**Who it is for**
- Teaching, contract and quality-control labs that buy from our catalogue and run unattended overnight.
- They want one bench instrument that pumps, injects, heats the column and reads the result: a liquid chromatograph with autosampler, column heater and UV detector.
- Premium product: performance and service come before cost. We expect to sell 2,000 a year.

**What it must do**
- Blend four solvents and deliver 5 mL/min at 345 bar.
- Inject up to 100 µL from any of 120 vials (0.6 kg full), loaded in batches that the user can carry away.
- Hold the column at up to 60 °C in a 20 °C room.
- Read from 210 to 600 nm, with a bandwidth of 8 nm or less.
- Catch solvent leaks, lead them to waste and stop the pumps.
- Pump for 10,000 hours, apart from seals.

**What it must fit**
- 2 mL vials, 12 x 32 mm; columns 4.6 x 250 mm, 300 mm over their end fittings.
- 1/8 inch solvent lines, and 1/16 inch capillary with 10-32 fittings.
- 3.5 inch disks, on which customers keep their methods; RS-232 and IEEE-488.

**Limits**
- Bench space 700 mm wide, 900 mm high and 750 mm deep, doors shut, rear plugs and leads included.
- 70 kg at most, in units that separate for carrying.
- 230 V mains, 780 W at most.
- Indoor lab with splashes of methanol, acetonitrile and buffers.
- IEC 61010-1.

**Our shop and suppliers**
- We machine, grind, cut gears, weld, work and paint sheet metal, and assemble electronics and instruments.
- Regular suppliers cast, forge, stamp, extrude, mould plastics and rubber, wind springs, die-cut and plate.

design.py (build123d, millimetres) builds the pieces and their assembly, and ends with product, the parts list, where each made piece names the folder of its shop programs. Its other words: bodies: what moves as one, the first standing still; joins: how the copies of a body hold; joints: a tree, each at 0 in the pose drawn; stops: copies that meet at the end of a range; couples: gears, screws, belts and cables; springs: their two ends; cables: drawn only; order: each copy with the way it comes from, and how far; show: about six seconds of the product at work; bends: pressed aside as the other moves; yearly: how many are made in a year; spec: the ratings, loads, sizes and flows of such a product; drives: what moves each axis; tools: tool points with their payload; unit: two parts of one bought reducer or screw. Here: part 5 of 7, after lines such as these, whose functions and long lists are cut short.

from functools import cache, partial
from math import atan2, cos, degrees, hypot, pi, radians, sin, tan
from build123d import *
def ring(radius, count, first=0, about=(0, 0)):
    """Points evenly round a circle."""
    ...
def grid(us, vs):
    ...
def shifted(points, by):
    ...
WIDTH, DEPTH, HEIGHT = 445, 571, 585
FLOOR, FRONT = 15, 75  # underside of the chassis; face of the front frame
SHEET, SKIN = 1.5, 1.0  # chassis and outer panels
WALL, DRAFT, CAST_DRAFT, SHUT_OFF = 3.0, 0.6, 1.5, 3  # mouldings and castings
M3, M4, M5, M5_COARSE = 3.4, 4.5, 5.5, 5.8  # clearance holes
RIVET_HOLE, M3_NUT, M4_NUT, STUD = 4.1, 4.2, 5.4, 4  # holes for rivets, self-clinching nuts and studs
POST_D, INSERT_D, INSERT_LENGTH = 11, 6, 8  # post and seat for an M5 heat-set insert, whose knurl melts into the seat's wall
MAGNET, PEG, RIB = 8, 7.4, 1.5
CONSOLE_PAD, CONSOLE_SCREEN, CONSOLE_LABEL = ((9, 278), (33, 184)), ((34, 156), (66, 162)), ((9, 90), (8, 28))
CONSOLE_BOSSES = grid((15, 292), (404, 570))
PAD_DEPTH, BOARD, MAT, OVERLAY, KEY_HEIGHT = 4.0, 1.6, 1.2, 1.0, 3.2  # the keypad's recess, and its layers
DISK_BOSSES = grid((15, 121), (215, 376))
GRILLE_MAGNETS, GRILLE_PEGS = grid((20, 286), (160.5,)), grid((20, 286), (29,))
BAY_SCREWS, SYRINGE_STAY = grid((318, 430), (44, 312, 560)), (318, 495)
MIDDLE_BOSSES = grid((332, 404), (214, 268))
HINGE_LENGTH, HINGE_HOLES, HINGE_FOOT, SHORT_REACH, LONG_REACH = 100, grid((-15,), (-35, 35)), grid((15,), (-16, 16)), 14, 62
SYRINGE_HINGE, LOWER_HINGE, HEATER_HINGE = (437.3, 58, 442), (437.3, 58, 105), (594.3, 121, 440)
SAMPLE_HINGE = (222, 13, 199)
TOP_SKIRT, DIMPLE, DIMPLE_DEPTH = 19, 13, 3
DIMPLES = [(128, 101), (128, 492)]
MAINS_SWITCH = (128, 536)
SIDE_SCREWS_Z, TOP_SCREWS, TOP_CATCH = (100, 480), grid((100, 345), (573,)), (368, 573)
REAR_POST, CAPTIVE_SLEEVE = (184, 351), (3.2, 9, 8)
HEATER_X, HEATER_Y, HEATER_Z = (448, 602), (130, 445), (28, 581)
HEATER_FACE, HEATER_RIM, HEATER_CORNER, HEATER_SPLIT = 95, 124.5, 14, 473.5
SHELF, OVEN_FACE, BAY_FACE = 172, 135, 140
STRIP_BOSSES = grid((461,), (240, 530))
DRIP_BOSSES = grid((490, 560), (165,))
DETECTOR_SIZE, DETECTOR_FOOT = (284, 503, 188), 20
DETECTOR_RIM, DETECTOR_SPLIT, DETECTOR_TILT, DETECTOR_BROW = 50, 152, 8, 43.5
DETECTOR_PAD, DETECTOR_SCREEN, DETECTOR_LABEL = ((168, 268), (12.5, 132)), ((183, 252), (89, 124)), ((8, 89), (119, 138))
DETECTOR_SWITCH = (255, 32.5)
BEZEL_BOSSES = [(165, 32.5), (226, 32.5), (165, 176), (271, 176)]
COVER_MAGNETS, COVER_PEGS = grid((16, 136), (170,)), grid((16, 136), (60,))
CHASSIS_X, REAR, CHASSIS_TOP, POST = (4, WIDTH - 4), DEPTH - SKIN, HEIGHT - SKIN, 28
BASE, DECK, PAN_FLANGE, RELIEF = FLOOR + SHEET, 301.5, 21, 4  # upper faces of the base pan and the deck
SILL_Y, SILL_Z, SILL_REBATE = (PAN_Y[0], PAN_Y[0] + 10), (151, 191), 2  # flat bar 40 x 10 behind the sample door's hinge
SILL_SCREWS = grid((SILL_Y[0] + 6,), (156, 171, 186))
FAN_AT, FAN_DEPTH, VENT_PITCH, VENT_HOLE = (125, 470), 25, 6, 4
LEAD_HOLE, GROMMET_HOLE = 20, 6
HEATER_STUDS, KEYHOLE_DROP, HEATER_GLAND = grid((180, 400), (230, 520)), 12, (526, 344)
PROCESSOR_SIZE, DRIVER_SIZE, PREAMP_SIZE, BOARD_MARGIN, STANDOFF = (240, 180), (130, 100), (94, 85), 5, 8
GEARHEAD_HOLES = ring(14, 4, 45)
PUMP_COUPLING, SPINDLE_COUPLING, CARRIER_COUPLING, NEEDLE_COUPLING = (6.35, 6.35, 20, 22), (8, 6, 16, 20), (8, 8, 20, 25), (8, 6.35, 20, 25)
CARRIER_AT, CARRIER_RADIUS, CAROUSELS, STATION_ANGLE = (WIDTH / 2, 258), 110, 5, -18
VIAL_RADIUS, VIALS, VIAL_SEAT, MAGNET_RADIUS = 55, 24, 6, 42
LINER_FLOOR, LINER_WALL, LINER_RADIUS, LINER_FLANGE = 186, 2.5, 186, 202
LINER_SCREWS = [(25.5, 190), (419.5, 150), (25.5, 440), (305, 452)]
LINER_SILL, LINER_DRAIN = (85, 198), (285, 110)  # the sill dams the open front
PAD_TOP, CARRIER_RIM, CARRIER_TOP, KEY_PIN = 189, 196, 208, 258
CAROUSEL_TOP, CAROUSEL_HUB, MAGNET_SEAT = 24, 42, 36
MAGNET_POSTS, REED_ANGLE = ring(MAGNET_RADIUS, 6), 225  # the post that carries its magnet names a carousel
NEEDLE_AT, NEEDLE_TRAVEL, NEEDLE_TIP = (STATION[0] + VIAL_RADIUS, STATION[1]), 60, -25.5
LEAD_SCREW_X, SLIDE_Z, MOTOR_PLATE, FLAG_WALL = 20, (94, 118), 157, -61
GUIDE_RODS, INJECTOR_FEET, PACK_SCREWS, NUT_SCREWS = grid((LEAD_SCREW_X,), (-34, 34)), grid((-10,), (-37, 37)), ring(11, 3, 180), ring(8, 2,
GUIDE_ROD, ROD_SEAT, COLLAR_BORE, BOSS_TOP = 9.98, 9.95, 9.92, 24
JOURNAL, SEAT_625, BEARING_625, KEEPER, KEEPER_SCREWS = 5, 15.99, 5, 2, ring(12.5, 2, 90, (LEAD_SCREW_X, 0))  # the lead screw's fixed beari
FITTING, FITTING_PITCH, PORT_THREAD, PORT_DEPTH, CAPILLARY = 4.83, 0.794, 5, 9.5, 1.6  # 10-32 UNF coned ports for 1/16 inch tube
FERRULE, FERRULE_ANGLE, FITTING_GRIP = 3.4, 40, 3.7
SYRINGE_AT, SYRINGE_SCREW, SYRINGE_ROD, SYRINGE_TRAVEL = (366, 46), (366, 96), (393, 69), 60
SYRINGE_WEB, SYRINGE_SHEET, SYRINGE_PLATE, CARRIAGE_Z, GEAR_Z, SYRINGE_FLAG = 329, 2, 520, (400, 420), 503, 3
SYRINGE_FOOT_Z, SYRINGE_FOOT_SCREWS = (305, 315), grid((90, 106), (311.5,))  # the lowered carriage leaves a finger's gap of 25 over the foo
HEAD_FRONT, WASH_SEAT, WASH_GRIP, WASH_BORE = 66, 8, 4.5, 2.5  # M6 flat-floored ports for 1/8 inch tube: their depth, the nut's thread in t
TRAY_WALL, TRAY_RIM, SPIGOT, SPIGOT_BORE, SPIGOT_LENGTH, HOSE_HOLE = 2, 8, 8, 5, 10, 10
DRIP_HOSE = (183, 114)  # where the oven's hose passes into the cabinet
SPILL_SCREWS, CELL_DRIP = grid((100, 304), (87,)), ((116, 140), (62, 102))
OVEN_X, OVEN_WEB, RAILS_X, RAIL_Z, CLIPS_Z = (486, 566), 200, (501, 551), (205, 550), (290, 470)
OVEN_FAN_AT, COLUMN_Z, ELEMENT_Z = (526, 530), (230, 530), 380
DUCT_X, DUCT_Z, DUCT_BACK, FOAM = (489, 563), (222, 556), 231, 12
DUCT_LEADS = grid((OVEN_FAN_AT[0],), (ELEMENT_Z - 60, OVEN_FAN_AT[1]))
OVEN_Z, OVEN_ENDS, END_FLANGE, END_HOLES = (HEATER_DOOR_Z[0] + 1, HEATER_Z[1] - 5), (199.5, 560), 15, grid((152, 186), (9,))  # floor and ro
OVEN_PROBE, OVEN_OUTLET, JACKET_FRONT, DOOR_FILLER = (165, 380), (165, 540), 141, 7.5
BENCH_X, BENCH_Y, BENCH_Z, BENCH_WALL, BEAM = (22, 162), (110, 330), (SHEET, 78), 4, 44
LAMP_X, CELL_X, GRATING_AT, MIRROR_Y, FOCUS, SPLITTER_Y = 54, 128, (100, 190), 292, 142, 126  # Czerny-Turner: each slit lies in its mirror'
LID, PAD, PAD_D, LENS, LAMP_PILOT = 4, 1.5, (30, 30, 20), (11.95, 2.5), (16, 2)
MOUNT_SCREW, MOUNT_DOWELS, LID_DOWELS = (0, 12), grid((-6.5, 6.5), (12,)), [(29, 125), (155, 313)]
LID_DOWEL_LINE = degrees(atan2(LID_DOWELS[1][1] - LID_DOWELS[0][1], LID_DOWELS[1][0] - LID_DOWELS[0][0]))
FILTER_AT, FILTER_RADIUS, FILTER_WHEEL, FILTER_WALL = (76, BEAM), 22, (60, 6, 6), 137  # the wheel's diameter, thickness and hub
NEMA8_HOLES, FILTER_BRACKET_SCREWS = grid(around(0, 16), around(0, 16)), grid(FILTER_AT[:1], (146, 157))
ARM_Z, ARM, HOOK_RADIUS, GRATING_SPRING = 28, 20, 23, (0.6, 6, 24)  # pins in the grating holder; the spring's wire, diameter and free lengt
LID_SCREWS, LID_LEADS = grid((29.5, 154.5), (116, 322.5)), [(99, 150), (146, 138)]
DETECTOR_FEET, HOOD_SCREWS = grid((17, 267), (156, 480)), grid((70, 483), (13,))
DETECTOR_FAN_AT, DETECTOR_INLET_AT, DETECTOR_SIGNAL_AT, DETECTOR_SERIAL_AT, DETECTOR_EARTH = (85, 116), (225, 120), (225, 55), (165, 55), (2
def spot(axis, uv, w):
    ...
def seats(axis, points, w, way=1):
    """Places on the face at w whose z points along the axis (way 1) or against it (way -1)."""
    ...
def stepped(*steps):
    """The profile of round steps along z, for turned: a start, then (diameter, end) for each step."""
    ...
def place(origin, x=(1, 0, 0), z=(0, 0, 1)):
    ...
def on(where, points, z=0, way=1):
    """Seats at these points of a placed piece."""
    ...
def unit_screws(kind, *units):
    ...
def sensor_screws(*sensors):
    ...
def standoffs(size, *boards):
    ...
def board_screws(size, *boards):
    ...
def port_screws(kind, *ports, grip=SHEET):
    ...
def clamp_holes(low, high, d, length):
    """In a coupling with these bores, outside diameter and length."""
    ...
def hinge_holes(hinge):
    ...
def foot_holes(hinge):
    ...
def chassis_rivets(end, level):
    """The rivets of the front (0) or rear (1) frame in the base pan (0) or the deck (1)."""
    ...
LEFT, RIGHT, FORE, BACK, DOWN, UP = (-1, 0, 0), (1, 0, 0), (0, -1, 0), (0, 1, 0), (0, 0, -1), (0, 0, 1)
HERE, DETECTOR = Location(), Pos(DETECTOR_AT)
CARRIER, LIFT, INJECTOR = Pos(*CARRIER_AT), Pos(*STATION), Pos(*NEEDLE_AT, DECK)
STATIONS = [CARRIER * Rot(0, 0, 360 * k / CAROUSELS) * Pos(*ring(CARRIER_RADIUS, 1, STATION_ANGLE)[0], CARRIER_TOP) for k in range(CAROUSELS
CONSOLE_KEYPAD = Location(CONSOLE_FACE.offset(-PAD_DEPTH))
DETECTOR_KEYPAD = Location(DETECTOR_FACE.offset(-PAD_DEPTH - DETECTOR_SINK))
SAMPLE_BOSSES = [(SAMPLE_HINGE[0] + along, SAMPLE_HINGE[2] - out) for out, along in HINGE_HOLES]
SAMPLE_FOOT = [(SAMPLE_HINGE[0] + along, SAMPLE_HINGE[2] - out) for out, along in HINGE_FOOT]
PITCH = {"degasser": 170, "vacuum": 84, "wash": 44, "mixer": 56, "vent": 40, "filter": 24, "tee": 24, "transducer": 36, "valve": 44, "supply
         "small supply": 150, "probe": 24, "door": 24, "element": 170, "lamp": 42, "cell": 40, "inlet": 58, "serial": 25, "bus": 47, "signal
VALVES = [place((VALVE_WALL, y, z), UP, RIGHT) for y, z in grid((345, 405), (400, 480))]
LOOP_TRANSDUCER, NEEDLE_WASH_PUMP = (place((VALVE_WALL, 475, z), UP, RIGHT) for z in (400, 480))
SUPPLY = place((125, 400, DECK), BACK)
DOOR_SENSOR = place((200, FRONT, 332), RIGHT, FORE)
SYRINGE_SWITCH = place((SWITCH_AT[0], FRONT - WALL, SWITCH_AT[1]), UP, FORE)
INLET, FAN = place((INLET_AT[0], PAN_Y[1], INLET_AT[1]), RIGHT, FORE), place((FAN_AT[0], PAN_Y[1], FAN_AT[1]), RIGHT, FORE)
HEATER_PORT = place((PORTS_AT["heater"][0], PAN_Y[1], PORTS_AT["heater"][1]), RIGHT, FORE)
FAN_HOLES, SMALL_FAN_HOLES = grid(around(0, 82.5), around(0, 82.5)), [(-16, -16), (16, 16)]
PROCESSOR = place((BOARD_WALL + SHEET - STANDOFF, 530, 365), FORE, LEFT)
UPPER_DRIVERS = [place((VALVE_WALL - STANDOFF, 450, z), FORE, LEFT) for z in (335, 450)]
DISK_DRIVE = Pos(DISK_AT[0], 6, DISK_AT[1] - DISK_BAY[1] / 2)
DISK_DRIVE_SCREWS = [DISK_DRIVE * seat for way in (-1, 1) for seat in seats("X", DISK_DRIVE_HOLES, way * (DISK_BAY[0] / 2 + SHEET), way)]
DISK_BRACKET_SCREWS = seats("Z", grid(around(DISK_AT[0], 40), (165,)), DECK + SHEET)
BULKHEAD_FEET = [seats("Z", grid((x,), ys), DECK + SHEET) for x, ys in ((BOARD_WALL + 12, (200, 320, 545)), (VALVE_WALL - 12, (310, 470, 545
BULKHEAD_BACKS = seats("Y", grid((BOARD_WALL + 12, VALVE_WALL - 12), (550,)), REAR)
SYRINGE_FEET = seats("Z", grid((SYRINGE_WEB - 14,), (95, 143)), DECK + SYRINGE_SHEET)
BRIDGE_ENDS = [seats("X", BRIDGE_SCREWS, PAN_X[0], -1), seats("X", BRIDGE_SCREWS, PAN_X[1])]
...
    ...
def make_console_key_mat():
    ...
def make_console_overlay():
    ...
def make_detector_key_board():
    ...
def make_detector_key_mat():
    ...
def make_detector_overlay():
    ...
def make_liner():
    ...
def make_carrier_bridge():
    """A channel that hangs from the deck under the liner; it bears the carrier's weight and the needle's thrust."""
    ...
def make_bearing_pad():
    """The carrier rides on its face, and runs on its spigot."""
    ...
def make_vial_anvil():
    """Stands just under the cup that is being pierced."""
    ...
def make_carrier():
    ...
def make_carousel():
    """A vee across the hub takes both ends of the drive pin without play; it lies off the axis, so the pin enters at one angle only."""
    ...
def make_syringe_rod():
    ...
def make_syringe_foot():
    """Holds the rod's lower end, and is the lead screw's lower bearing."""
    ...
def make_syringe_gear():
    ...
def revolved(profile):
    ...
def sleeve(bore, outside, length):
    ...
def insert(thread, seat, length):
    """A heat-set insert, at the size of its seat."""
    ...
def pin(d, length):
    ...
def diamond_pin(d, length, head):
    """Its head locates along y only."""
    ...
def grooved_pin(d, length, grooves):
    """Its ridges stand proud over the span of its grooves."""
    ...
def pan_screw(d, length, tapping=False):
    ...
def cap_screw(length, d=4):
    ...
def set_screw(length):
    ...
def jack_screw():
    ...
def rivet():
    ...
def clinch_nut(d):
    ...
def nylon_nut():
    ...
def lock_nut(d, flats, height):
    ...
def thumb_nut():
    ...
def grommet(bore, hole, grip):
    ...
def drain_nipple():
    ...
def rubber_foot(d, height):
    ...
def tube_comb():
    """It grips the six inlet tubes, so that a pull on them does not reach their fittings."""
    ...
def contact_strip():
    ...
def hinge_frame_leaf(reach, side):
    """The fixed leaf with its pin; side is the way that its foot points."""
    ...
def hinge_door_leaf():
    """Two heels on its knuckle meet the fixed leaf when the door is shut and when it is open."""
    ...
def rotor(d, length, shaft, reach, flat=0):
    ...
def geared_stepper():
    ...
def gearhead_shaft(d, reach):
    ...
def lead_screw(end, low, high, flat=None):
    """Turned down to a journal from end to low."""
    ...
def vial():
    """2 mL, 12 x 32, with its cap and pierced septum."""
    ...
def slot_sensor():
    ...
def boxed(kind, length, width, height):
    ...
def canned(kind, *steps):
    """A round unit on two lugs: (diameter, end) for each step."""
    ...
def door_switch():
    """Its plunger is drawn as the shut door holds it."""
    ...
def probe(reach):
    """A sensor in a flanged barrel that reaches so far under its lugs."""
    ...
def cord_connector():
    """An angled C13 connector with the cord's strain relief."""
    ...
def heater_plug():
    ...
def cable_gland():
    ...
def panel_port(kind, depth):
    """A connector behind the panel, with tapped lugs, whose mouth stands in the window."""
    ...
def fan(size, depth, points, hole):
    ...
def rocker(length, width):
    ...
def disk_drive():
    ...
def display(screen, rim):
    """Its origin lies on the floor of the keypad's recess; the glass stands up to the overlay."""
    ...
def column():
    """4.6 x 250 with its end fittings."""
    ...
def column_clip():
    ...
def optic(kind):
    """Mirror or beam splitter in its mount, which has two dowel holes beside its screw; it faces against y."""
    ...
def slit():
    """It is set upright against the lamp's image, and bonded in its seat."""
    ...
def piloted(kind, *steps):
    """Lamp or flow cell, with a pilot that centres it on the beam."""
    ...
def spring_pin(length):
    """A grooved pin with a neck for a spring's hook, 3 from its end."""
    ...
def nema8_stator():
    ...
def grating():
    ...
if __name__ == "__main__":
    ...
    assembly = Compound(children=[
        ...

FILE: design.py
        Pos(*SYRINGE_SCREW) * lead_screw(SYRINGE_FOOT_Z[0], SYRINGE_FOOT_Z[1] + 1, SYRINGE_PLATE + 15, GEAR_Z - 4),  # Syringe lead screw-1
        *[at * pan_screw(3, 10) for at in seats("Z", shifted(NUT_SCREWS, SYRINGE_SCREW), CARRIAGE_Z[1] + 4)],  # Syringe nut screw
        Pos(*SYRINGE_SCREW, GEAR_Z) * make_syringe_gear(),  # Syringe gear-1
        *[at * set_screw(6) for at in seats("Y", [(SYRINGE_SCREW[0], GEAR_Z - 4)], SYRINGE_SCREW[1] - 9.5, -1)],  # Gear set screw, thread lock
        *[at * set_screw(4) for at in seats("Y", [(SYRINGE_SCREW[0], SYRINGE_PLATE + 12.6)], SYRINGE_SCREW[1] - 8, -1)],  # Bearing set screw, thread lock
        *[at * thumb_nut() for at in seats("Z", [SYRINGE_AT], CARRIAGE_Z[0], -1)],  # Plunger thumb nut
        Pos(*SYRINGE_ROD, SYRINGE_FOOT_Z[0]) * make_syringe_rod(),  # Syringe rod-1
        *[at * cap_screw(8) for at in seats("Z", [SYRINGE_ROD], SYRINGE_PLATE)],  # Syringe rod screw
        HERE * make_syringe_foot(),  # Syringe foot-1
        *[at * pan_screw(3, 12) for at in seats("X", SYRINGE_FOOT_SCREWS, SYRINGE_WEB, -1)],  # Syringe foot screw
        SYRINGE_SENSOR * slot_sensor(),  # Syringe home switch-1
        *[at * pan_screw(3, 8) for at in sensor_screws(SYRINGE_SENSOR)],  # Syringe home switch screw
        *[at * pan_screw(3, 6) for at in SYRINGE_FEET],  # Syringe bracket screw
        # Valves, boards, supply and disk drive
        HERE * make_valve_bulkhead(),  # Valve bulkhead-1
        *[at * clinch_nut(3) for at in NUTS["valve bulkhead"]],  # Clinch nut
        *[at * sleeve(3, 4.2, STANDOFF) for at in standoffs(DRIVER_SIZE, *UPPER_DRIVERS)],  # Upper board standoff
        *[at * canned("valve", (30, 16), (32, 50)) for at in VALVES[:2]],  # High-pressure valve
        *[at * canned("valve", (30, 16), (26, 50)) for at in VALVES[2:]],  # Injector valve
        *[at * pan_screw(3, 6) for at in unit_screws("valve", *VALVES)],  # Injector valve screw, thread lock
        LOOP_TRANSDUCER * canned("transducer", (22, 18), (19, 48)),  # Loop transducer-1
        *[at * pan_screw(3, 6) for at in unit_screws("transducer", LOOP_TRANSDUCER)],  # Loop transducer screw
        NEEDLE_WASH_PUMP * canned("wash", (30, 16), (25, 52)),  # Needle wash pump-1
        *[at * pan_screw(3, 6) for at in unit_screws("wash", NEEDLE_WASH_PUMP)],  # Needle wash pump screw, thread lock
        *[at * make_driver_board() for at in UPPER_DRIVERS],  # Driver board
        *[at * pan_screw(3, 6) for at in board_screws(DRIVER_SIZE, *UPPER_DRIVERS)],  # Driver board screw
        HERE * make_board_bulkhead(),  # Board bulkhead-1
        *[at * clinch_nut(3) for at in NUTS["board bulkhead"]],  # Clinch nut
        *[at * sleeve(3, 4.2, STANDOFF) for at in standoffs(PROCESSOR_SIZE, PROCESSOR)],  # Processor standoff
        PROCESSOR * make_processor_board(),  # Processor board-1
        *[at * pan_screw(3, 6) for at in board_screws(PROCESSOR_SIZE, PROCESSOR)],  # Processor board screw
        *[at * pan_screw(3, 6) for at in BULKHEAD_FEET[0] + BULKHEAD_FEET[1]],  # Bulkhead screw
        SUPPLY * boxed("supply", 215, 112, 50),  # Power supply-1
        *[at * pan_screw(3, 6) for at in unit_screws("supply", SUPPLY)],  # Power supply screw
        HERE * make_disk_bracket(),  # Disk bracket-1
        DISK_DRIVE * disk_drive(),  # Disk drive-1
        *[at * pan_screw(3, 6) for at in DISK_DRIVE_SCREWS],  # Disk drive screw
        *[at * pan_screw(3, 6) for at in DISK_BRACKET_SCREWS],  # Disk bracket screw
        # Sample compartment
        CARRIER * make_carrier(),  # Carrier-1
        *[at * grooved_pin(3, 16, (13.3, 15.6)) for at in seats("X", [(CARRIER_AT[1], KEY_PIN)], CARRIER_AT[0] - 8)],  # Carrier key pin
        STATIONS[0] * make_carousel(),  # Carousel B-1
        STATIONS[0] * Pos(*MAGNET_POSTS[1], MAGNET_SEAT) * sleeve(3.2, 8, 3),  # Carousel magnet-1
        STATIONS[0] * Pos(*MAGNET_POSTS[1], MAGNET_SEAT + 3) * pan_screw(2.9, 9.5, True),  # Magnet screw-1
        STATIONS[1] * make_carousel(),  # Carousel C-1
        STATIONS[1] * Pos(*MAGNET_POSTS[2], MAGNET_SEAT) * sleeve(3.2, 8, 3),  # Carousel magnet-2
        STATIONS[1] * Pos(*MAGNET_POSTS[2], MAGNET_SEAT + 3) * pan_screw(2.9, 9.5, True),  # Magnet screw-2
        STATIONS[2] * make_carousel(),  # Carousel D-1
        STATIONS[2] * Pos(*MAGNET_POSTS[3], MAGNET_SEAT) * sleeve(3.2, 8, 3),  # Carousel magnet-3
        STATIONS[2] * Pos(*MAGNET_POSTS[3], MAGNET_SEAT + 3) * pan_screw(2.9, 9.5, True),  # Magnet screw-3
        STATIONS[3] * make_carousel(),  # Carousel E-1
        STATIONS[3] * Pos(*MAGNET_POSTS[4], MAGNET_SEAT) * sleeve(3.2, 8, 3),  # Carousel magnet-4
        STATIONS[3] * Pos(*MAGNET_POSTS[4], MAGNET_SEAT + 3) * pan_screw(2.9, 9.5, True),  # Magnet screw-4
        STATIONS[4] * make_carousel(),  # Carousel A-1
        STATIONS[4] * Pos(*MAGNET_POSTS[0], MAGNET_SEAT) * sleeve(3.2, 8, 3),  # Carousel magnet-5
        STATIONS[4] * Pos(*MAGNET_POSTS[0], MAGNET_SEAT + 3) * pan_screw(2.9, 9.5, True),  # Magnet screw-5
        *[at * vial() for at in on(STATIONS[4], ring(VIAL_RADIUS, VIALS), VIAL_SEAT)],  # Vial
        HERE * make_liner(),  # Liner-1
        CARRIER * Pos(0, 0, LINER_FLOOR) * make_bearing_pad(),  # Bearing pad-1
        Pos(*NEEDLE_AT, LINER_FLOOR) * make_vial_anvil(),  # Vial anvil-1
        Pos(*LINER_DRAIN, LINER_FLOOR - LINER_WALL) * drain_nipple(),  # Drain nipple-1
        HERE * make_carrier_bridge(),  # Carrier bridge-1
        *[at * clinch_nut(3) for at in NUTS["carrier bridge"]],  # Clinch nut
        *[at * cap_screw(12) for at in seats("Z", [CARRIER_AT, NEEDLE_AT], LINER_FLOOR - LINER_WALL - SHEET, -1)],  # Pad screw
        *[at * pan_screw(3, 6) for at in BRIDGE_ENDS[0] + BRIDGE_ENDS[1]],  # Chassis screw
        *[at * pan_screw(3, 6) for at in seats("Z", LINER_SCREWS, DECK - SHEET - LINER_WALL, -1)],  # Liner screw
        *[at * rivet() for at in chassis_rivets(1, 1)],  # Rear deck rivet
        *[at * pan_screw(3, 6) for at in BULKHEAD_BACKS],  # Bulkhead screw
        # Front frame with console, panels and doors
        HERE * make_front_frame(),  # Front frame-1
        *[at * clinch_nut(3) for at in NUTS["front frame"]],  # Clinch nut
        HERE * make_sill_bar(),  # Sill bar-1
        *[at * pan_screw(3, 10) for at in seats("X", SILL_SCREWS, CHASSIS_X[0], -1) + seats("X", SILL_SCREWS, CHASSIS_X[1])],  # Sill bar screw
        place((CHASSIS_X[0], *MAINS_SWITCH), UP, LEFT) * rocker(30, 14),  # Mains switch-1
        DOOR_SENSOR * boxed("door", 14, 10, 26),  # Door sensor-1
        *[at * pan_screw(3, 6) for at in unit_screws("door", DOOR_SENSOR)],  # Door sensor screw
        HERE * make_bay_frame(),  # Bay frame-1
        *[at * pan_screw(3, 6) for at in seats("Y", BAY_SCREWS, FRONT - WALL, -1)],  # Bay frame screw
        SYRINGE_SWITCH * door_switch(),  # Syringe door switch-1
        *[at * pan_screw(3, 8) for at in unit_screws("door", SYRINGE_SWITCH)],  # Syringe door switch screw
        HERE * make_console(),  # Console-1
        *[at * insert(5, INSERT_D, INSERT_LENGTH) for at in seats("Y", CONSOLE_BOSSES, FRONT)],  # Insert
        CONSOLE_KEYPAD * make_console_key_board(),  # Console key board-1
        CONSOLE_KEYPAD * Pos(0, 0, BOARD) * make_console_key_mat(),  # Console key mat-1
        CONSOLE_KEYPAD * Pos(0, 0, BOARD + MAT) * make_console_overlay(),  # Console overlay-1
        CONSOLE_KEYPAD * display(CONSOLE_SCREEN, 7),  # Console display-1
        *[at * pan_screw(5, 8) for at in seats("Y", CONSOLE_BOSSES, FRONT + SHEET)],  # Console screw
        HERE * make_disk_panel(),  # Disk panel-1
        *[at * insert(5, INSERT_D, INSERT_LENGTH) for at in seats("Y", DISK_BOSSES, FRONT)],  # Insert
        *[at * pan_screw(5, 8) for at in seats("Y", DISK_BOSSES, FRONT + SHEET)],  # Disk panel screw
        HERE * make_middle_cover(),  # Middle cover-1
        *[at * insert(5, INSERT_D, INSERT_LENGTH) for at in seats("Y", MIDDLE_BOSSES, FRONT)],  # Insert
        *[at * pan_screw(5, 8) for at in seats("Y", MIDDLE_BOSSES, FRONT + SHEET)],  # Middle cover screw
        HERE * make_sample_door(),  # Sample door-1
        *[at * insert(5, INSERT_D, INSERT_LENGTH) for at in seats("Y", SAMPLE_BOSSES, SAMPLE_HINGE[1] - 1)],  # Insert
        place(SAMPLE_HINGE, DOWN, RIGHT) * hinge_frame_leaf(LONG_REACH, 1),  # Sample door hinge-1
        place(SAMPLE_HINGE, DOWN, RIGHT) * hinge_door_leaf(),  # Sample door hinge leaf-1
        *[at * pan_screw(5, 8) for at in [place(SAMPLE_HINGE, DOWN, RIGHT) * seat for seat in seats("Y", HINGE_HOLES, 1)]],  # Sample door hinge screw
        *[at * pan_screw(3, 16) for at in seats("Y", SAMPLE_FOOT, SILL_Y[1])],  # Sample door frame screw
        HERE * make_lower_door(),  # Lower door-1
        *[at * insert(5, INSERT_D, INSERT_LENGTH) for at in seats("Y", hinge_holes(LOWER_HINGE), LOWER_HINGE[1] - 1)],  # Insert
        Pos(LOWER_HINGE) * hinge_frame_leaf(SHORT_REACH, -1),  # Lower door hinge-1
        Pos(LOWER_HINGE) * hinge_door_leaf(),  # Lower door hinge leaf-1
        *[at * pan_screw(5, 8) for at in [Pos(LOWER_HINGE) * seat for seat in seats("Y", HINGE_HOLES, 1)]],  # Lower door hinge screw
        *[at * pan_screw(3, 8) for at in seats("Y", foot_holes(LOWER_HINGE), FRONT + SHEET)],  # Lower door frame screw
        *[at * rivet() for at in chassis_rivets(0, 0) + chassis_rivets(0, 1)],  # Front rivet
        *[at * pan_screw(3, 6) for at in STAY_SCREW],  # Syringe stay screw
        HERE * tube_comb(),  # Tube comb-1
        HERE * make_grille_door(),  # Grille door-1
        *[at * pin(MAGNET, 3) for at in seats("Y", GRILLE_MAGNETS, FRONT - 3)],  # Grille magnet
        *[at * contact_strip() for at in [place((CHASSIS_X[0], FRONT + POST, 135), FORE, LEFT), place((CHASSIS_X[1], FRONT + POST - 6, 135), BACK, RIGHT)]],  # Front contact strip
        *[at * contact_strip() for at in [place((CHASSIS_X[0], REAR - POST + 6, 135), FORE, LEFT), place((CHASSIS_X[1], REAR - POST, 135), BACK, RIGHT)]],  # Rear contact strip
        # Outer panels
        HERE * make_top_cover(),  # Top cover-1
        *[at * clinch_nut(3) for at in NUTS["top cover"]],  # Clinch nut
        *[at * sleeve(*CAPTIVE_SLEEVE) for at in seats("Y", [TOP_CATCH], FRONT - WALL, -1)],  # Top cover sleeve
        *[at * pan_screw(3, 16) for at in seats("Y", [TOP_CATCH], FRONT - WALL - CAPTIVE_SLEEVE[2], -1)],  # Top cover screw
        HERE * make_syringe_door(),  # Syringe door-1
        *[at * insert(5, INSERT_D, INSERT_LENGTH) for at in seats("Y", hinge_holes(SYRINGE_HINGE), SYRINGE_HINGE[1] - 1)],  # Insert
        Pos(SYRINGE_HINGE) * hinge_frame_leaf(SHORT_REACH, -1),  # Syringe door hinge-1
        Pos(SYRINGE_HINGE) * hinge_door_leaf(),  # Syringe door hinge leaf-1
        *[at * pan_screw(5, 8) for at in [Pos(SYRINGE_HINGE) * seat for seat in seats("Y", HINGE_HOLES, 1)]],  # Syringe door hinge screw
        *[at * pan_screw(3, 8) for at in seats("Y", foot_holes(SYRINGE_HINGE), FRONT + SHEET)],  # Syringe door frame screw
        HERE * make_left_panel(),  # Left panel-1
        HERE * make_right_panel(),  # Right panel-1
        *[at * make_heater_stud() for at in seats("X", HEATER_STUDS, WIDTH)],  # Heater stud
        *[at * pan_screw(3, 6) for at in seats("X", HEATER_STUDS, WIDTH - SKIN, -1)],  # Heater stud screw
        *[at * pan_screw(3, 6) for at in seats("X", DIMPLES, DIMPLE_DEPTH, -1) + seats("X", DIMPLES, WIDTH - DIMPLE_DEPTH)],  # Dimple screw
        *[at * pan_screw(3, 6) for at in SIDE_SCREWS[0] + SIDE_SCREWS[1] + seats("Y", TOP_SCREWS, DEPTH)],  # Panel screw
        HERE * make_spill_tray(),  # Spill tray-1
        *[at * pan_screw(3, 12) for at in seats("Z", SPILL_SCREWS, HEIGHT + TRAY_RIM)],  # Spill tray screw
        # Column heater
        HERE * make_heater_chassis(),  # Heater chassis-1
        *[at * grommet(SPIGOT, HOSE_HOLE, SHEET) for at in seats("X", [DRIP_HOSE], HEATER_X[0])],  # Hose grommet
        *[at * clinch_nut(3) for at in NUTS["heater chassis"]],  # Clinch nut
        *[at * cable_gland() for at in seats("Y", [HEATER_GLAND], HEATER_Y[1] - SKIN)],  # Heater gland
        *[at * lock_nut(16, 22, 5) for at in seats("Y", [HEATER_GLAND], HEATER_Y[1] - SKIN - SHEET, -1)],  # Gland nut
        HERE * make_heater_shelf(),  # Heater shelf-1
        *[at * clinch_nut(3) for at in NUTS["heater shelf"]],  # Clinch nut
        HERE * make_drip_tray(),  # Drip tray-1
        *[at * pan_screw(4.2, 13, True) for at in seats("Z", DRIP_BOSSES, SHELF - SHEET, -1)],  # Drip tray screw
        *[at * rivet() for at in seats("X", SHELF_RIVETS, HEATER_X[0], -1) + seats("Y", SHELF_BACK_RIVETS, HEATER_Y[1] - SKIN)],  # Shelf rivet
        HERE * make_oven_liner(),  # Oven liner-1
        *[at * clinch_nut(3) for at in NUTS["oven liner"]],  # Clinch nut
        *[at * make_column_rail() for at in [Pos(x, OVEN_WEB) for x in RAILS_X]],  # Column rail
        *[at * pan_screw(3, 6) for at in seats("Y", grid(RAILS_X, RAIL_HOLES), OVEN_WEB + SHEET)],  # Rail screw
        *[at * column_clip() for at in [Pos(RAILS_X[1], OVEN_WEB, z) for z in CLIPS_Z]],  # Column clip
        Pos(RAILS_X[1], OVEN_WEB - 21, COLUMN_Z[0]) * column(),  # Column-1
        ELEMENT * boxed("element", 155, 60, 22),  # Heating element-1
        *[at * pan_screw(3, 6) for at in unit_screws("element", ELEMENT)],  # Heating element screw
        OVEN_FAN * fan(40, 10, tuple(SMALL_FAN_HOLES), M3),  # Oven fan-1
        *[at * pan_screw(3, 14) for at in on(OVEN_FAN, SMALL_FAN_HOLES, 10)],  # Oven fan screw
        HERE * make_oven_duct(),  # Oven duct-1
        *[at * grommet(4, GROMMET_HOLE, SHEET) for at in seats("Y", DUCT_LEADS, DUCT_BACK - SHEET)],  # Duct grommet
        *[at * pan_screw(3, 6) for at in DUCT_SCREWS],  # Duct screw
        *[at * pan_screw(3, 6) for at in OVEN_FEET],  # Oven screw
        *[at * rivet() for at in seats("Y", OVEN_RIVETS, OVEN_FACE, -1)],  # Oven rivet
        *[Pos(0, 0, z) * make_oven_end() for z in OVEN_ENDS],  # Oven end
        *[at * rivet() for at in seats("X", OVEN_END_RIVETS, OVEN_X[0] - SHEET, -1) + seats("X", OVEN_END_RIVETS, OVEN_X[1] + SHEET)],  # Oven rivet
        *[at * grommet(CAPILLARY, GROMMET_HOLE, SHEET) for at in seats("X", [OVEN_OUTLET], OVEN_X[0] - SHEET)],  # Outlet grommet
        *[at * grommet(3.9, GROMMET_HOLE, SHEET) for at in seats("X", [OVEN_PROBE], OVEN_X[1])],  # Probe grommet
        *[at * pin(4, 20) for at in seats("X", [OVEN_PROBE], OVEN_X[1] - 8)],  # Oven probe
        *[place((x, JACKET_FRONT, OVEN_Z[0]), BACK, RIGHT) * make_side_jacket() for x in (OVEN_X[0] - SHEET - FOAM, OVEN_X[1] + SHEET)],  # Side jacket
        place((OVEN_X[0] - SHEET, DUCT_BACK + FOAM, OVEN_Z[0]), RIGHT, FORE) * make_back_jacket(),  # Back jacket-1
        Pos(OVEN_X[0] + 4, OVEN_FACE + 3, OVEN_ENDS[1] + SHEET) * make_roof_jacket(),  # Roof jacket-1
        HERE * make_heater_strip(),  # Heater strip-1
        *[at * insert(5, INSERT_D, INSERT_LENGTH) for at in seats("Y", STRIP_BOSSES, OVEN_FACE)],  # Insert
        *[at * pan_screw(5, 8) for at in seats("Y", STRIP_BOSSES, OVEN_FACE + 2 * SHEET)],  # Heater strip screw
        HERE * make_heater_door(),  # Heater door-1
        *[place((481, HEATER_FACE + WALL + k * DOOR_FILLER, 320), RIGHT, FORE) * make_door_insulation() for k in (1, 2)],  # Door insulation
        *[place((478, HEATER_FACE + WALL + 2 * DOOR_FILLER + k * FOAM, 196.5), RIGHT, FORE) * make_door_pad() for k in (1, 2)],  # Door pad
        *[at * insert(5, INSERT_D, INSERT_LENGTH) for at in seats("Y", hinge_holes(HEATER_HINGE), HEATER_HINGE[1] - 1)],  # Insert
        Pos(HEATER_HINGE) * hinge_frame_leaf(SHORT_REACH, -1),  # Heater door hinge-1
        Pos(HEATER_HINGE) * hinge_door_leaf(),  # Heater door hinge leaf-1
        *[at * pan_screw(5, 8) for at in [Pos(HEATER_HINGE) * seat for seat in seats("Y", HINGE_HOLES, 1)]],  # Heater door hinge screw
        *[at * pan_screw(3, 6) for at in seats("Y", foot_holes(HEATER_HINGE), OVEN_FACE + SHEET)],  # Heater door frame screw
        HERE * make_heater_hood(),  # Heater hood-1
        *[at * pan_screw(3, 6) for at in HOOD_BACK_SCREWS + HOOD_FOOT_SCREWS],  # Heater hood screw
        # Detector
        DETECTOR * make_detector_chassis(),  # Detector chassis-1
        *[DETECTOR * at * clinch_nut(3) for at in NUTS["detector chassis"]],  # Clinch nut
        *[DETECTOR * at * sleeve(3, 4.2, STANDOFF) for at in standoffs(DRIVER_SIZE, DETECTOR_DRIVER) + standoffs(PREAMP_SIZE, PREAMP)],  # Detector standoff
        *[DETECTOR * at * rubber_foot(28, DETECTOR_FOOT) for at in seats("Z", DETECTOR_FEET, 0)],  # Detector foot
        *[DETECTOR * at * pan_screw(3, 8) for at in seats("Z", DETECTOR_FEET, -4, -1)],  # Foot screw
        DETECTOR * make_detector_bezel(),  # Detector bezel-1
        *[DETECTOR * at * insert(5, INSERT_D, INSERT_LENGTH) for at in seats("Y", BEZEL_BOSSES, DETECTOR_RIM)],  # Insert
        DETECTOR * DETECTOR_KEYPAD * make_detector_key_board(),  # Detector key board-1
        DETECTOR * DETECTOR_KEYPAD * Pos(0, 0, BOARD) * make_detector_key_mat(),  # Detector key mat-1
        DETECTOR * DETECTOR_KEYPAD * Pos(0, 0, BOARD + MAT) * make_detector_overlay(),  # Detector overlay-1
        DETECTOR * DETECTOR_KEYPAD * display(DETECTOR_SCREEN, 7),  # Detector display-1
        DETECTOR * place((DETECTOR_SWITCH[0], 10, DETECTOR_SWITCH[1]), RIGHT, FORE) * rocker(27, 12),  # Detector switch-1
        *[DETECTOR * at * pan_screw(5, 8) for at in seats("Y", BEZEL_BOSSES, DETECTOR_RIM + SHEET)],  # Detector bezel screw
        DETECTOR * DETECTOR_INLET * panel_port("inlet", 40),  # Detector inlet-1
        *[DETECTOR * at * pan_screw(3, 6) for at in port_screws("inlet", DETECTOR_INLET)],  # Mains inlet screw
        DETECTOR * DETECTOR_FAN * fan(92, FAN_DEPTH, tuple(FAN_HOLES), 4.4),  # Detector fan-1
        *[DETECTOR * at * pan_screw(4, 35) for at in on(DETECTOR_FAN, FAN_HOLES, -SHEET, -1)],  # Fan screw
        *[DETECTOR * at * nylon_nut() for at in on(DETECTOR_FAN, FAN_HOLES, FAN_DEPTH)],  # Fan nut
        *[DETECTOR * at * revolved(stepped(0, (STUD, 12))) for at in seats("Y", [DETECTOR_EARTH], DETECTOR_SIZE[1], -1)],  # Earth stud
        *[DETECTOR * at * sleeve(M4, 12, 0.8) for at in seats("Y", [DETECTOR_EARTH], DETECTOR_SIZE[1] - SHEET, -1)],  # Earth lug
        *[DETECTOR * at * nylon_nut() for at in seats("Y", [DETECTOR_EARTH], DETECTOR_SIZE[1] - SHEET - 0.8, -1)],  # Earth nut
        DETECTOR * DETECTOR_SIGNAL * panel_port("signal", 10),  # Detector terminals-1
        *[DETECTOR * at * pan_screw(3, 6) for at in port_screws("signal", DETECTOR_SIGNAL)],  # Signal terminals screw
        DETECTOR * DETECTOR_SERIAL * panel_port("serial", 10),  # Serial socket-3
        *[DETECTOR * at * jack_screw() for at in port_screws("serial", DETECTOR_SERIAL)],  # Serial socket screw
        DETECTOR * make_optics_bench(),  # Optics bench-1
        *[DETECTOR * at * optic("mirror") for at in MIRRORS],  # Mirror
        DETECTOR * SLIT * slit(),  # Entrance slit-1
        DETECTOR * EXIT_SLIT * slit(),  # Exit slit-1
        DETECTOR * SPLITTER * optic("splitter"),  # Beam splitter-1
        *[DETECTOR * at * pan_screw(3, 8) for at in OPTICS_SCREWS],  # Optics screw
        *[DETECTOR * at * Pos(0, 0, -8) * pin(3, 8) for at in OPTICS_DOWELS],  # Dowel
        DETECTOR * Pos(*LID_DOWELS[0], LID_TOP - 10) * pin(3, 10),  # Lid dowel-1
        DETECTOR * Pos(*LID_DOWELS[1], LID_TOP - 10) * Rot(0, 0, LID_DOWEL_LINE) * diamond_pin(3, 10, LID),  # Lid diamond pin-1
        *[DETECTOR * at * Pos(0, 0, -LAMP_PILOT[1] - LENS[1]) * pin(*LENS) for at in (LAMP, CELL)],  # Lens
        DETECTOR * LAMP * piloted("lamp", (32, 50), (22, 56)),  # Lamp-1
        *[DETECTOR * at * pan_screw(3, 6) for at in unit_screws("lamp", LAMP)],  # Lamp screw
        DETECTOR * CELL * piloted("cell", (30, 30), (24, 48)),  # Flow cell-1

        *[DETECTOR * at * pan_screw(3, 6) for at in unit_screws("cell", CELL)],  # Flow cell screw
        DETECTOR * make_bench_lid(),  # Bench lid-1
        *[DETECTOR * at * grommet(4, GROMMET_HOLE, LID) for at in seats("Z", LID_LEADS, BENCH_Z[1])],  # Lid grommet
        DETECTOR * Pos(*GRATING_AT, LID_TOP) * geared_stepper(),  # Grating motor-1
        DETECTOR * GRATING * Pos(0, 0, LID_TOP - BEAM) * gearhead_shaft(8, 20),  # Grating motor shaft-1
        *[DETECTOR * at * pan_screw(3, 8) for at in seats("Z", shifted(GEARHEAD_HOLES, GRATING_AT), BENCH_Z[1], -1)],  # Grating motor screw, thread lock
        DETECTOR * GRATING * make_grating_holder(),  # Grating holder-1
        *[DETECTOR * at * set_screw(8) for at in [GRATING * seat for seat in seats("Y", [(0, 22)], -11.5, -1)]],  # Grating set screw, thread lock
        DETECTOR * GRATING * grating(),  # Grating-1
        DETECTOR * GRATING * HOLDER_PINS[0] * spring_pin(ARM),  # Spring arm-1
        DETECTOR * GRATING * HOLDER_PINS[1] * pin(3, ARM),  # Grating flag-1
        *[DETECTOR * at * spring_pin(LID_TOP - BEAM - ARM_Z + 3) for at in seats("Z", [SPRING_POST], LID_TOP, -1)],  # Spring post
        DETECTOR * Pos(*SPRING_HOOK, BEAM + ARM_Z) * Rot(0, 0, SPRING_WAY) * place((1.5, 0, 0), BACK, RIGHT) * make_grating_spring(),  # Grating spring-1
        *[DETECTOR * at * probe(7.5) for at in HOME_PROBES],  # Home probe
        *[DETECTOR * at * pan_screw(3, 6) for at in unit_screws("probe", *HOME_PROBES)],  # Home probe screw
        DETECTOR * make_filter_bracket(),  # Filter bracket-1
        *[DETECTOR * at * clinch_nut(3) for at in NUTS["filter bracket"]],  # Clinch nut
        *[DETECTOR * at * pan_screw(3, 8) for at in seats("Z", FILTER_BRACKET_SCREWS, LID_TOP)],  # Optics screw
        DETECTOR * FILTER_MOTOR * nema8_stator(),  # Filter motor-1
        DETECTOR * FILTER_MOTOR * Rot(0, 0, 180) * rotor(12, 30, 4, 17, 12),  # Filter rotor-1
        *[DETECTOR * at * pan_screw(2, 4) for at in on(FILTER_MOTOR, NEMA8_HOLES, -SHEET, -1)],  # Filter motor screw, thread lock
        DETECTOR * FILTER_DISC * make_filter_wheel(),  # Filter wheel-1
        *[DETECTOR * FILTER_DISC * at * set_screw(5) for at in seats("Y", [(0, FILTER_WHEEL[1] + FILTER_WHEEL[2] / 2)], -6.5, -1)],  # Filter set screw, thread lock
        DETECTOR * FILTER_DISC * Pos(FILTER_SEATS[1]) * pin(10, 2),  # Order filter-1
        DETECTOR * FILTER_DISC * Pos(FILTER_SEATS[2]) * pin(10, 2),  # Erbium filter-1
        DETECTOR * FILTER_DISC * Pos(FILTER_FLAG) * pin(3, 6),  # Filter flag-1
        *[DETECTOR * at * pan_screw(3, 10) for at in seats("Z", LID_SCREWS, LID_TOP)],  # Bench lid screw
        *[DETECTOR * at * pan_screw(3, 8) for at in seats("Z", LID_SCREWS, 0, -1)],  # Bench screw
        DETECTOR * DETECTOR_SUPPLY * boxed("small supply", 135, 80, 38),  # Detector supply-1
        *[DETECTOR * at * pan_screw(3, 6) for at in unit_screws("small supply", DETECTOR_SUPPLY)],  # Power supply screw
        DETECTOR * LAMP_SUPPLY * boxed("small supply", 135, 80, 38),  # Lamp supply-1
        *[DETECTOR * at * pan_screw(3, 6) for at in unit_screws("small supply", LAMP_SUPPLY)],  # Power supply screw
        DETECTOR * DETECTOR_DRIVER * make_driver_board(),  # Driver board-4
        *[DETECTOR * at * pan_screw(3, 6) for at in board_screws(DRIVER_SIZE, DETECTOR_DRIVER)],  # Driver board screw
        DETECTOR * PREAMP * make_detector_board(),  # Detector board-1
        *[DETECTOR * at * pan_screw(3, 6) for at in board_screws(PREAMP_SIZE, PREAMP)],  # Detector board screw
        DETECTOR * make_detector_hood(),  # Detector hood-1
        *[DETECTOR * at * pan_screw(3, 6) for at in seats("X", HOOD_SCREWS, 0, -1) + seats("X", HOOD_SCREWS, DETECTOR_SIZE[0])],  # Detector hood screw
        DETECTOR * make_detector_cover(),  # Detector cover-1
        *[DETECTOR * at * pin(MAGNET, 3) for at in seats("Y", COVER_MAGNETS, DETECTOR_RIM - 3)],  # Cover magnet
        # Mains cords and the heater's lead
        INLET * cord_connector(),  # Cord connector-1
        DETECTOR * DETECTOR_INLET * cord_connector(),  # Cord connector-2
        HEATER_PORT * heater_plug(),  # Heater plug-1
    ])


def made(folder, material, finish, **more):
    return {"folder": folder, "material": material, "finish": finish, **more}


def bought(name, grams=None, finish=None, **more):
    return {"bought": name, **({"grams": grams, "finish": finish} if grams else {}), **more}


def thread(d, pitch, start, end, male=False):
    return {"male": male, "d": d, "pitch": pitch, "from": [0, 0, start], "to": [0, 0, end]}


def tapped(points, d, span, axis="Z"):
    return [{"male": False, "d": d, "pitch": {2: 0.4, 2.5: 0.45, 3: 0.5}[d], "from": list(spot(axis, p, span[0])), "to": list(spot(axis, p, span[1]))} for p in points]


def clamp_coupling(size, newton_metres, grams):
    return bought(f"clamp coupling {size[0]} x {size[1]}, {newton_metres} N m", grams, "aluminium", threads=tapped(clamp_holes(*size), 2.5, (-0.3, -6), "Y"))


def each(name, first, last):
    return [f"{name}-{k}" for k in range(first, last + 1)]


def nuts(piece, first=0, last=None):
    """The clinch nuts of a sheet piece, or some of them."""
    before = sum(len(NUTS[name]) for name in list(NUTS)[:list(NUTS).index(piece)])
    return each("Clinch nut", before + 1, before + len(NUTS[piece]))[first:last]


def put(way, travel, *copies):
    return {"put": list(copies), "from": list(way), "travel": travel}


def joint(name, kind, on, at, axis, span=None, **more):
    return {"name": name, "type": kind, "on": on, "moves": name, "at": list(at), "axis": list(axis), **({"range": list(span)} if span else {}), **more}


def lead(d, finish, *points, bend=3.3):
    """A cable or tube along points (x, y, z) of the frame, or (body, x, y, z); its bends have a radius of so many diameters."""
    bodies, spots = zip(*[(p[0], Vector(p[1:])) if len(p) == 4 else ("frame", Vector(p)) for p in points])
    legs = [b - a for a, b in zip(spots, spots[1:])]
    ways = [leg.normalized() for leg in legs]
    through = [[bodies[0], list(spots[0]), list(ways[0])]]
    for k in range(1, len(legs)):
        room = min(legs[j].length * (0.95 if j in (0, len(legs) - 1) else 0.49) for j in (k - 1, k))
        trim = min(bend * d * tan(radians(ways[k - 1].get_angle(ways[k])) / 2), room)
        through += [[bodies[k], list(spots[k] - ways[k - 1] * trim), list(ways[k - 1])], [bodies[k], list(spots[k] + ways[k] * trim), list(ways[k])]]
    return {"d": d, "finish": finish, "through": [*through, [bodies[-1], list(spots[-1]), list(ways[-1])]]}


def twin(*points):
    """A red and a black wire side by side."""
    return [lead(1, finish, *[tuple(v + by for v in p) for p in points], bend=8) for finish, by in ((POWER, 0.55), (MOTOR, -0.55))]


def coil(axis, centre, radius, span, turns):
    """Points round a coil of tube, which begins and ends at its top."""
    steps = 12 * turns
    return [tuple(spot(axis, ring(radius, 1, 90 + 30 * k, centre)[0], span[0] + (span[1] - span[0]) * k / steps)) for k in range(steps + 1)]


MAINS, EARTH, POWER, MOTOR, SIGNAL, RIBBON = "black rubber", "green plastic", "red plastic", "black plastic", "grey plastic", "#b8bcc4 plastic"
STEEL, PTFE, BLUE, GREEN, YELLOW = "stainless steel", "white plastic", "#bcd4e6 plastic", "#b5d6b0 plastic", "yellow plastic"
HEADS = ("primary", "accumulator")
DOORS = [("Sample door", SAMPLE_HINGE, RIGHT), ("Syringe door", SYRINGE_HINGE, UP), ("Lower door", LOWER_HINGE, UP), ("Heater door", HEATER_HINGE, UP)]

product = {
    "name": "HPLC system with autosampler, column heater and UV detector",
    "yearly": 2000,
    "pieces": {
        "Base pan": made("base_pan", "steel DC01", "#c9b25f zinc steel"),
        "Clinch nut": bought("CLINCH M3"),
        "Pump board standoff": bought("STANDOFF M3x8"),
        "Foot": bought("rubber foot 36 x 15 with steel washer", 18, "black rubber"),
        "Foot screw": bought("ISO7045 M3x8"),
        "Driver board": made("driver_board", "FR4", "green plastic"),
        "Driver board screw": bought("ISO7045 M3x6"),
        "Leak tray": made("leak_tray", "PP", "white plastic"),
        "Drain elbow": bought("push-on hose elbow 8, PP", 1.5, "white plastic", material="PP"),
        "Leak sensor": bought("optical leak sensor 5 V in a flanged probe", 6, "black plastic"),
        "Leak sensor screw": bought("ISO7045 M3x14"),
        "Proportioning valve": bought("four-channel gradient proportioning valve, 4 solenoids 24 V 2 W", 260, "#d9cfa0 plastic"),
        "Proportioning valve screw, thread lock": bought("ISO7045 M3x14"),
        "Vent bracket": made("vent_bracket", "steel DC01", "#c9b25f zinc steel"),
        "Vent valve": bought("prime and vent valve, 316, 414 bar", 130, "stainless steel"),
        "Vent valve screw": bought("ISO7045 M3x6"),
        "In-line filter": bought("in-line filter 2 um, 316", 30, "stainless steel"),
        "In-line filter screw": bought("ISO7045 M3x6"),
        "Chassis screw": bought("ISO7045 M3x6"),
        "Pump tray": made("pump_tray", "steel DC01", "#c9b25f zinc steel"),
        "Pump housing": made("pump_housing", "aluminium 6063-T6", "aluminium"),
        "Bearing cartridge": made("bearing_cartridge", "aluminium 6061-T6", "aluminium"),
        "Thrust bearing outer ring": bought("BEARING 608"),
        "Thrust bearing inner ring": bought("BEARING 608"),
        "Circlip": bought("internal circlip DIN 472, 22 x 1", 1, "blackened steel", flexible=True),
        "Pump ram": made("pump_ram", "stainless steel 303", "stainless steel"),
        "Ball nut": bought("ball screw 8 x 2 with threaded nut", 45, "steel", threads=[thread(14, 1, -35, -42, True)]),
        "Ball screw": bought("ball screw 8 x 2 with threaded nut", 38, "steel", threads=[thread(8, 1.25, -89, -95, True)]),
        "Plunger": bought("sapphire plunger 3.175 in a 316 stainless holder", 5, "clear", threads=[thread(5, 0.8, 2, -5, True)]),
        "Ball screw lock nut, thread lock": bought("ISO4035 M8"),
        "Pump motor": bought("stepper motor NEMA 23, 1.2 N m, 24 V 2 A", 760, "black paint"),
        "Pump rotor": bought("stepper motor NEMA 23, 1.2 N m, 24 V 2 A", 290, "steel"),
        "Pump coupling": clamp_coupling(PUMP_COUPLING, 3, 16),
        "Clamp screw": bought("ISO4762 M2.5x8"),
        "Pump motor screw, thread lock": bought("ISO4762 M4x12"),
        "Ram guide pin": bought("slotted shoulder pin 4 h7 x 12 with M3 x 4 end and thread lock patch, hardened stainless", 1.4, "stainless steel", threads=[thread(3, 0.5, 0, -4, True)]),
        "Pump home switch": bought("slotted optical home switch 5 V 20 mA, 5 mm gap, with plug", 4, "black plastic"),
        "Home switch screw": bought("ISO7045 M3x6"),
        "Pump nose": made("pump_nose", "aluminium 6061-T6", "aluminium", threads=[thread(40, 1.5, 24, 10, True)]),
        "Ram bush": bought("plain bearing 16 x 18 x 20, PTFE lined", 8, "bronze"),
        "Nose dowel": bought("ISO2338 2.5x20"),
        "Pump nose screw": bought("ISO4762 M4x12"),
        "Seal wash housing": made("seal_wash_housing", "stainless steel 316", "stainless steel"),
        "Wash seal": bought("plunger wash seal 3.175 x 22 x 3, UHMWPE with spring", 1, "white plastic"),  # drawn as fitted, without its lip and spring, as are the plunger and needle seals
        "Backup ring": made("backup_ring", "acetal (POM)", "white plastic"),
        "Face seal": bought("O-ring 3 x 1.5, FKM", 0.1, "black rubber", material="rubber FKM"),
        "Head dowel": bought("ISO2338 2.5x6"),
        "Pump head": made("pump_head", "stainless steel 316", "stainless steel"),
        "Plunger seal": bought("spring-energised plunger seal 3.175 x 7 x 3, filled PTFE, 414 bar", 0.3, "black plastic"),
        "Seal backup ring": bought("anti-extrusion ring for a 3.175 plunger seal, 3.22 x 6.85 x 1.5, PEEK", 0.1, "#c8b48c plastic"),
        "Head nut": made("head_nut", "aluminium 6061-T6", "grey anodised aluminium", threads=[thread(40, 1.5, 11, 24)]),
        "Check valve": bought("check valve cartridge, ruby ball on sapphire seat, in a 316 housing M8x1", 16, "stainless steel", threads=[thread(8, 1, 0, -5, True)]),
        "Head fitting": bought("compression screw 10-32 with ferrule, 316", 3, "stainless steel", threads=[thread(FITTING, FITTING_PITCH, 0, -FITTING_GRIP, True)]),
        "Wash fitting": bought("flangeless nut M6 with ferrule for 1/8 inch tube, PEEK", 0.7, "#c8b48c plastic", threads=[thread(6, 1, 0, -WASH_GRIP, True)]),
        "Pump foot screw, thread lock": bought("ISO4762 M4x10"),
        "Pump transducer": bought("flow-through pressure transducer 414 bar, 5 V", 110, "stainless steel"),
        "Pump transducer screw, thread lock": bought("ISO7045 M3x6"),
        "Pump tray screw, thread lock": bought("ISO7045 M3x6"),
        "Degasser tray": made("degasser_tray", "steel DC01", "#c9b25f zinc steel"),
        "Degasser": bought("four-channel membrane degasser with vacuum sensor", 900, "#e8e4d0 plastic"),
        "Degasser screw": bought("ISO7045 M3x6"),
        "Vacuum pump": bought("diaphragm vacuum pump 24 V 8 W", 380, "aluminium"),
        "Vacuum pump screw, thread lock": bought("ISO7045 M3x6"),
        "Seal wash pump": bought("solenoid dosing pump 200 uL, 24 V 4 W", 110, "#8a6a4a paint"),
        "Seal wash pump screw, thread lock": bought("ISO7045 M3x6"),
        "Degasser tray screw, thread lock": bought("ISO7045 M3x6"),
        "Rear panel": made("rear_panel", "steel DC01", "#c9b25f zinc steel"),
        "Mains inlet": bought("IEC C14 mains inlet 250 V 10 A with filter and fuse", 90, "black plastic", threads=tapped(ring(PITCH["inlet"] / 2, 2), 3, (0, 2))),
        "Mains inlet screw": bought("ISO7045 M3x6"),
        "Signal terminals": bought("pluggable terminal strip, 12 poles", 20, "green plastic", threads=tapped(ring(PITCH["signal"] / 2, 2), 3, (0, 2))),
        "Signal terminals screw": bought("ISO7045 M3x6"),
        "Bus socket": bought("IEEE-488 socket, 24 poles", 20, "steel", threads=tapped(ring(PITCH["bus"] / 2, 2), 3, (0, 2))),
        "Bus socket screw": bought("hexagon jack screw M3 x 6 for a connector", 0.9, "steel", threads=[thread(3, 0.5, 0, -6, True)]),
        "Serial socket": bought("RS-232 D-sub socket, 9 poles", 8, "steel", threads=tapped(ring(PITCH["serial"] / 2, 2), 3, (0, 2))),
        "Serial socket screw": bought("hexagon jack screw M3 x 6 for a connector", 0.9, "steel", threads=[thread(3, 0.5, 0, -6, True)]),
        "Heater socket": bought("keyed latching panel socket, 6 poles, 9 A", 12, "black plastic", threads=tapped(ring(PITCH["heater"] / 2, 2), 3, (0, 2))),
        "Rear panel screw": bought("ISO7045 M3x6"),
        "Inlet plate": made("inlet_plate", "stainless steel 304", "stainless steel"),
        "Rear cover": made("rear_cover", "steel DC01", "#c9b25f zinc steel"),
        "Rear cover post": bought("STANDOFF M3x12"),
        "Fan": bought("fan 92 x 25, 24 V 3 W", 90, "black plastic"),
        "Fan screw": bought("ISO7045 M4x35"),
        "Fan nut": bought("ISO10511 M4"),
        "Earth stud": bought("STUD M4x12"),
        "Earth lug": bought("ring terminal M4 for the earth wire", 0.6, "brass"),
        "Earth nut": bought("ISO10511 M4"),
        "Rear base rivet": bought("RIVET 4x3"),
        "Deck": made("deck", "steel DC01", "#c9b25f zinc steel"),
        "Injector nut": bought("CLINCH M4"),
        "Outer housing": made("outer_housing", "aluminium 6061-T6", "black anodised aluminium"),
        "Dowel": bought("ISO2338 3x8"),
        "Lift housing": made("lift_housing", "acetal (POM)", "black plastic"),
        "Switch insert": bought("INSERT M3x3"),
        "Spindle bearing outer ring": bought("BEARING 688"),
        "Spindle bearing inner ring": bought("BEARING 688"),
        "Spindle": made("spindle", "stainless steel 303", "stainless steel"),
        "Tip spring": made("tip_spring", "stainless steel 304", "stainless steel"),
        "Drive tip": made("drive_tip", "stainless steel 303", "stainless steel"),
        "Tip key": bought("ISO2338 2.5x8"),
        "Drive pin": bought("ISO2338 3x16"),
        "Wheel hub": made("wheel_hub", "aluminium 6061-T6", "aluminium"),
        "Carousel wheel": made("carousel_wheel", "stainless steel 304", "stainless steel"),
        "Wheel screw, thread lock": bought("ISO7045 M3x6"),
        "Hub set screw, thread lock": bought("ISO4026 M3x6"),
        "Spindle motor": bought("geared stepper motor 35 mm, 25:1, 0.5 N m, 24 V 0.4 A", 150, "brass"),
        "Spindle motor shaft": bought("geared stepper motor 35 mm, 25:1, 0.5 N m, 24 V 0.4 A", 20, "steel"),
        "Spindle coupling": clamp_coupling(SPINDLE_COUPLING, 1.5, 9),
        "Spindle clamp screw": bought("ISO4762 M2.5x6"),
        "Lift cap": made("lift_cap", "acetal (POM)", "black plastic"),
        "Lift cap screw": bought("ISO4762 M2.5x25"),
        "Lift plate": made("lift_plate", "steel DC01", "#c9b25f zinc steel"),
        "Lift grommet": bought("rubber grommet 4 x 6, grip 3", 0.1, "black rubber", material="rubber"),
        "Lift plate screw": bought("ISO7045 M3x8"),
        "Lift motor": bought("captive linear stepper actuator 26 mm, stroke 15 mm, 60 N, 24 V 0.3 A", 70, "brass"),
        "Lift motor rod": bought("captive linear stepper actuator 26 mm, stroke 15 mm, 60 N, 24 V 0.3 A", 12, "steel", threads=[thread(4, 0.7, -7, -15, True)]),
        "Lift motor screw, thread lock": bought("ISO7045 M3x6"),
        "Lift guide pin": bought("grooved pin 4 x 24, stainless", 2.3, "stainless steel"),
        "Carousel home switch": bought("slotted optical home switch 5 V 20 mA, 5 mm gap, with plug", 4, "black plastic"),
        "Outer housing screw": bought("ISO7045 M3x8"),
        "Lift bracket": made("lift_bracket", "steel DC01", "#c9b25f zinc steel"),
        "Lift bracket screw": bought("ISO7045 M3x6"),
        "Lift home switch": bought("slotted optical home switch 5 V 20 mA, 5 mm gap, with plug", 4, "black plastic"),
        "Carrier housing": made("carrier_housing", "aluminium 6061-T6", "aluminium"),
        "Carrier bearing outer ring": bought("BEARING 608"),
        "Carrier bearing inner ring": bought("BEARING 608"),
        "Carrier shaft": made("carrier_shaft", "stainless steel 303", "stainless steel"),
        "Carrier housing screw": bought("ISO7045 M3x8"),
        "Carrier wheel": made("carrier_wheel", "stainless steel 304", "stainless steel"),
        "Drive frame": made("drive_frame", "steel DC01", "#c9b25f zinc steel"),
        "Carrier motor": bought("geared stepper motor NEMA 17, planetary 27:1, 3 N m, 24 V 1 A", 500, "black paint", threads=tapped(GEARHEAD_HOLES, 3, (0, 6))),
        "Carrier motor shaft": bought("geared stepper motor NEMA 17, planetary 27:1, 3 N m, 24 V 1 A", 35, "steel"),
        "Carrier motor screw, thread lock": bought("ISO7045 M3x6"),
        "Carrier coupling": clamp_coupling(CARRIER_COUPLING, 4, 17),
        "Drive frame screw": bought("ISO7045 M3x6"),
        "Carrier home switch": bought("slotted optical home switch 5 V 20 mA, 5 mm gap, with plug", 4, "black plastic"),
        "Reed switch": bought("reed switch in a flanged probe", 8, "black plastic"),
        "Reed switch screw": bought("ISO7045 M3x6"),
        "Injector base": made("injector_base", "aluminium A356", "cast aluminium"),
        "Guide rod": made("guide_rod", "stainless steel 303", "stainless steel"),
        "Stop collar": made("stop_collar", "acetal (POM)", "white plastic"),
        "Screw bearing outer ring": bought("BEARING 625"),
        "Screw bearing inner ring": bought("BEARING 625"),
        "Bearing keeper": made("bearing_keeper", "stainless steel 304", "stainless steel"),
        "Bearing keeper screw": bought("ISO7045 M3x8"),
        "Journal nut, thread lock": bought("ISO4035 M5"),
        "Needle slide": made("needle_slide", "aluminium 6061-T6", "#c9b25f anodised aluminium"),
        "Slide bush": bought("plain bearing 10 x 12 x 20, PTFE lined", 5, "bronze"),
        "Needle tee": made("needle_tee", "stainless steel 316", "stainless steel"),
        "Needle flag": bought("ISO2338 3x16"),
        "Needle nut": bought("lead screw Tr8x2 with flanged nut", 14, "brass"),
        "Needle lead screw": bought("lead screw Tr8x2 with flanged nut", 40, "stainless steel", threads=[thread(JOURNAL, 0.8, BOSS_TOP - BEARING_625 + 0.8, BOSS_TOP - 10, True)]),
        "Needle nut screw": bought("ISO7045 M3x10"),
        "Needle": bought("side-port injection needle 1.0 x 0.25 x 129, 316, with compression screw", 4, "stainless steel", threads=[thread(FITTING, FITTING_PITCH, SLIDE_Z[0], SLIDE_Z[0] + FITTING_GRIP, True)]),
        "Loop fitting": bought("compression screw 10-32 with ferrule, 316", 3, "stainless steel", threads=[thread(FITTING, FITTING_PITCH, 0, -FITTING_GRIP, True)]),
        "Motor plate": made("motor_plate", "steel DC01", "steel"),
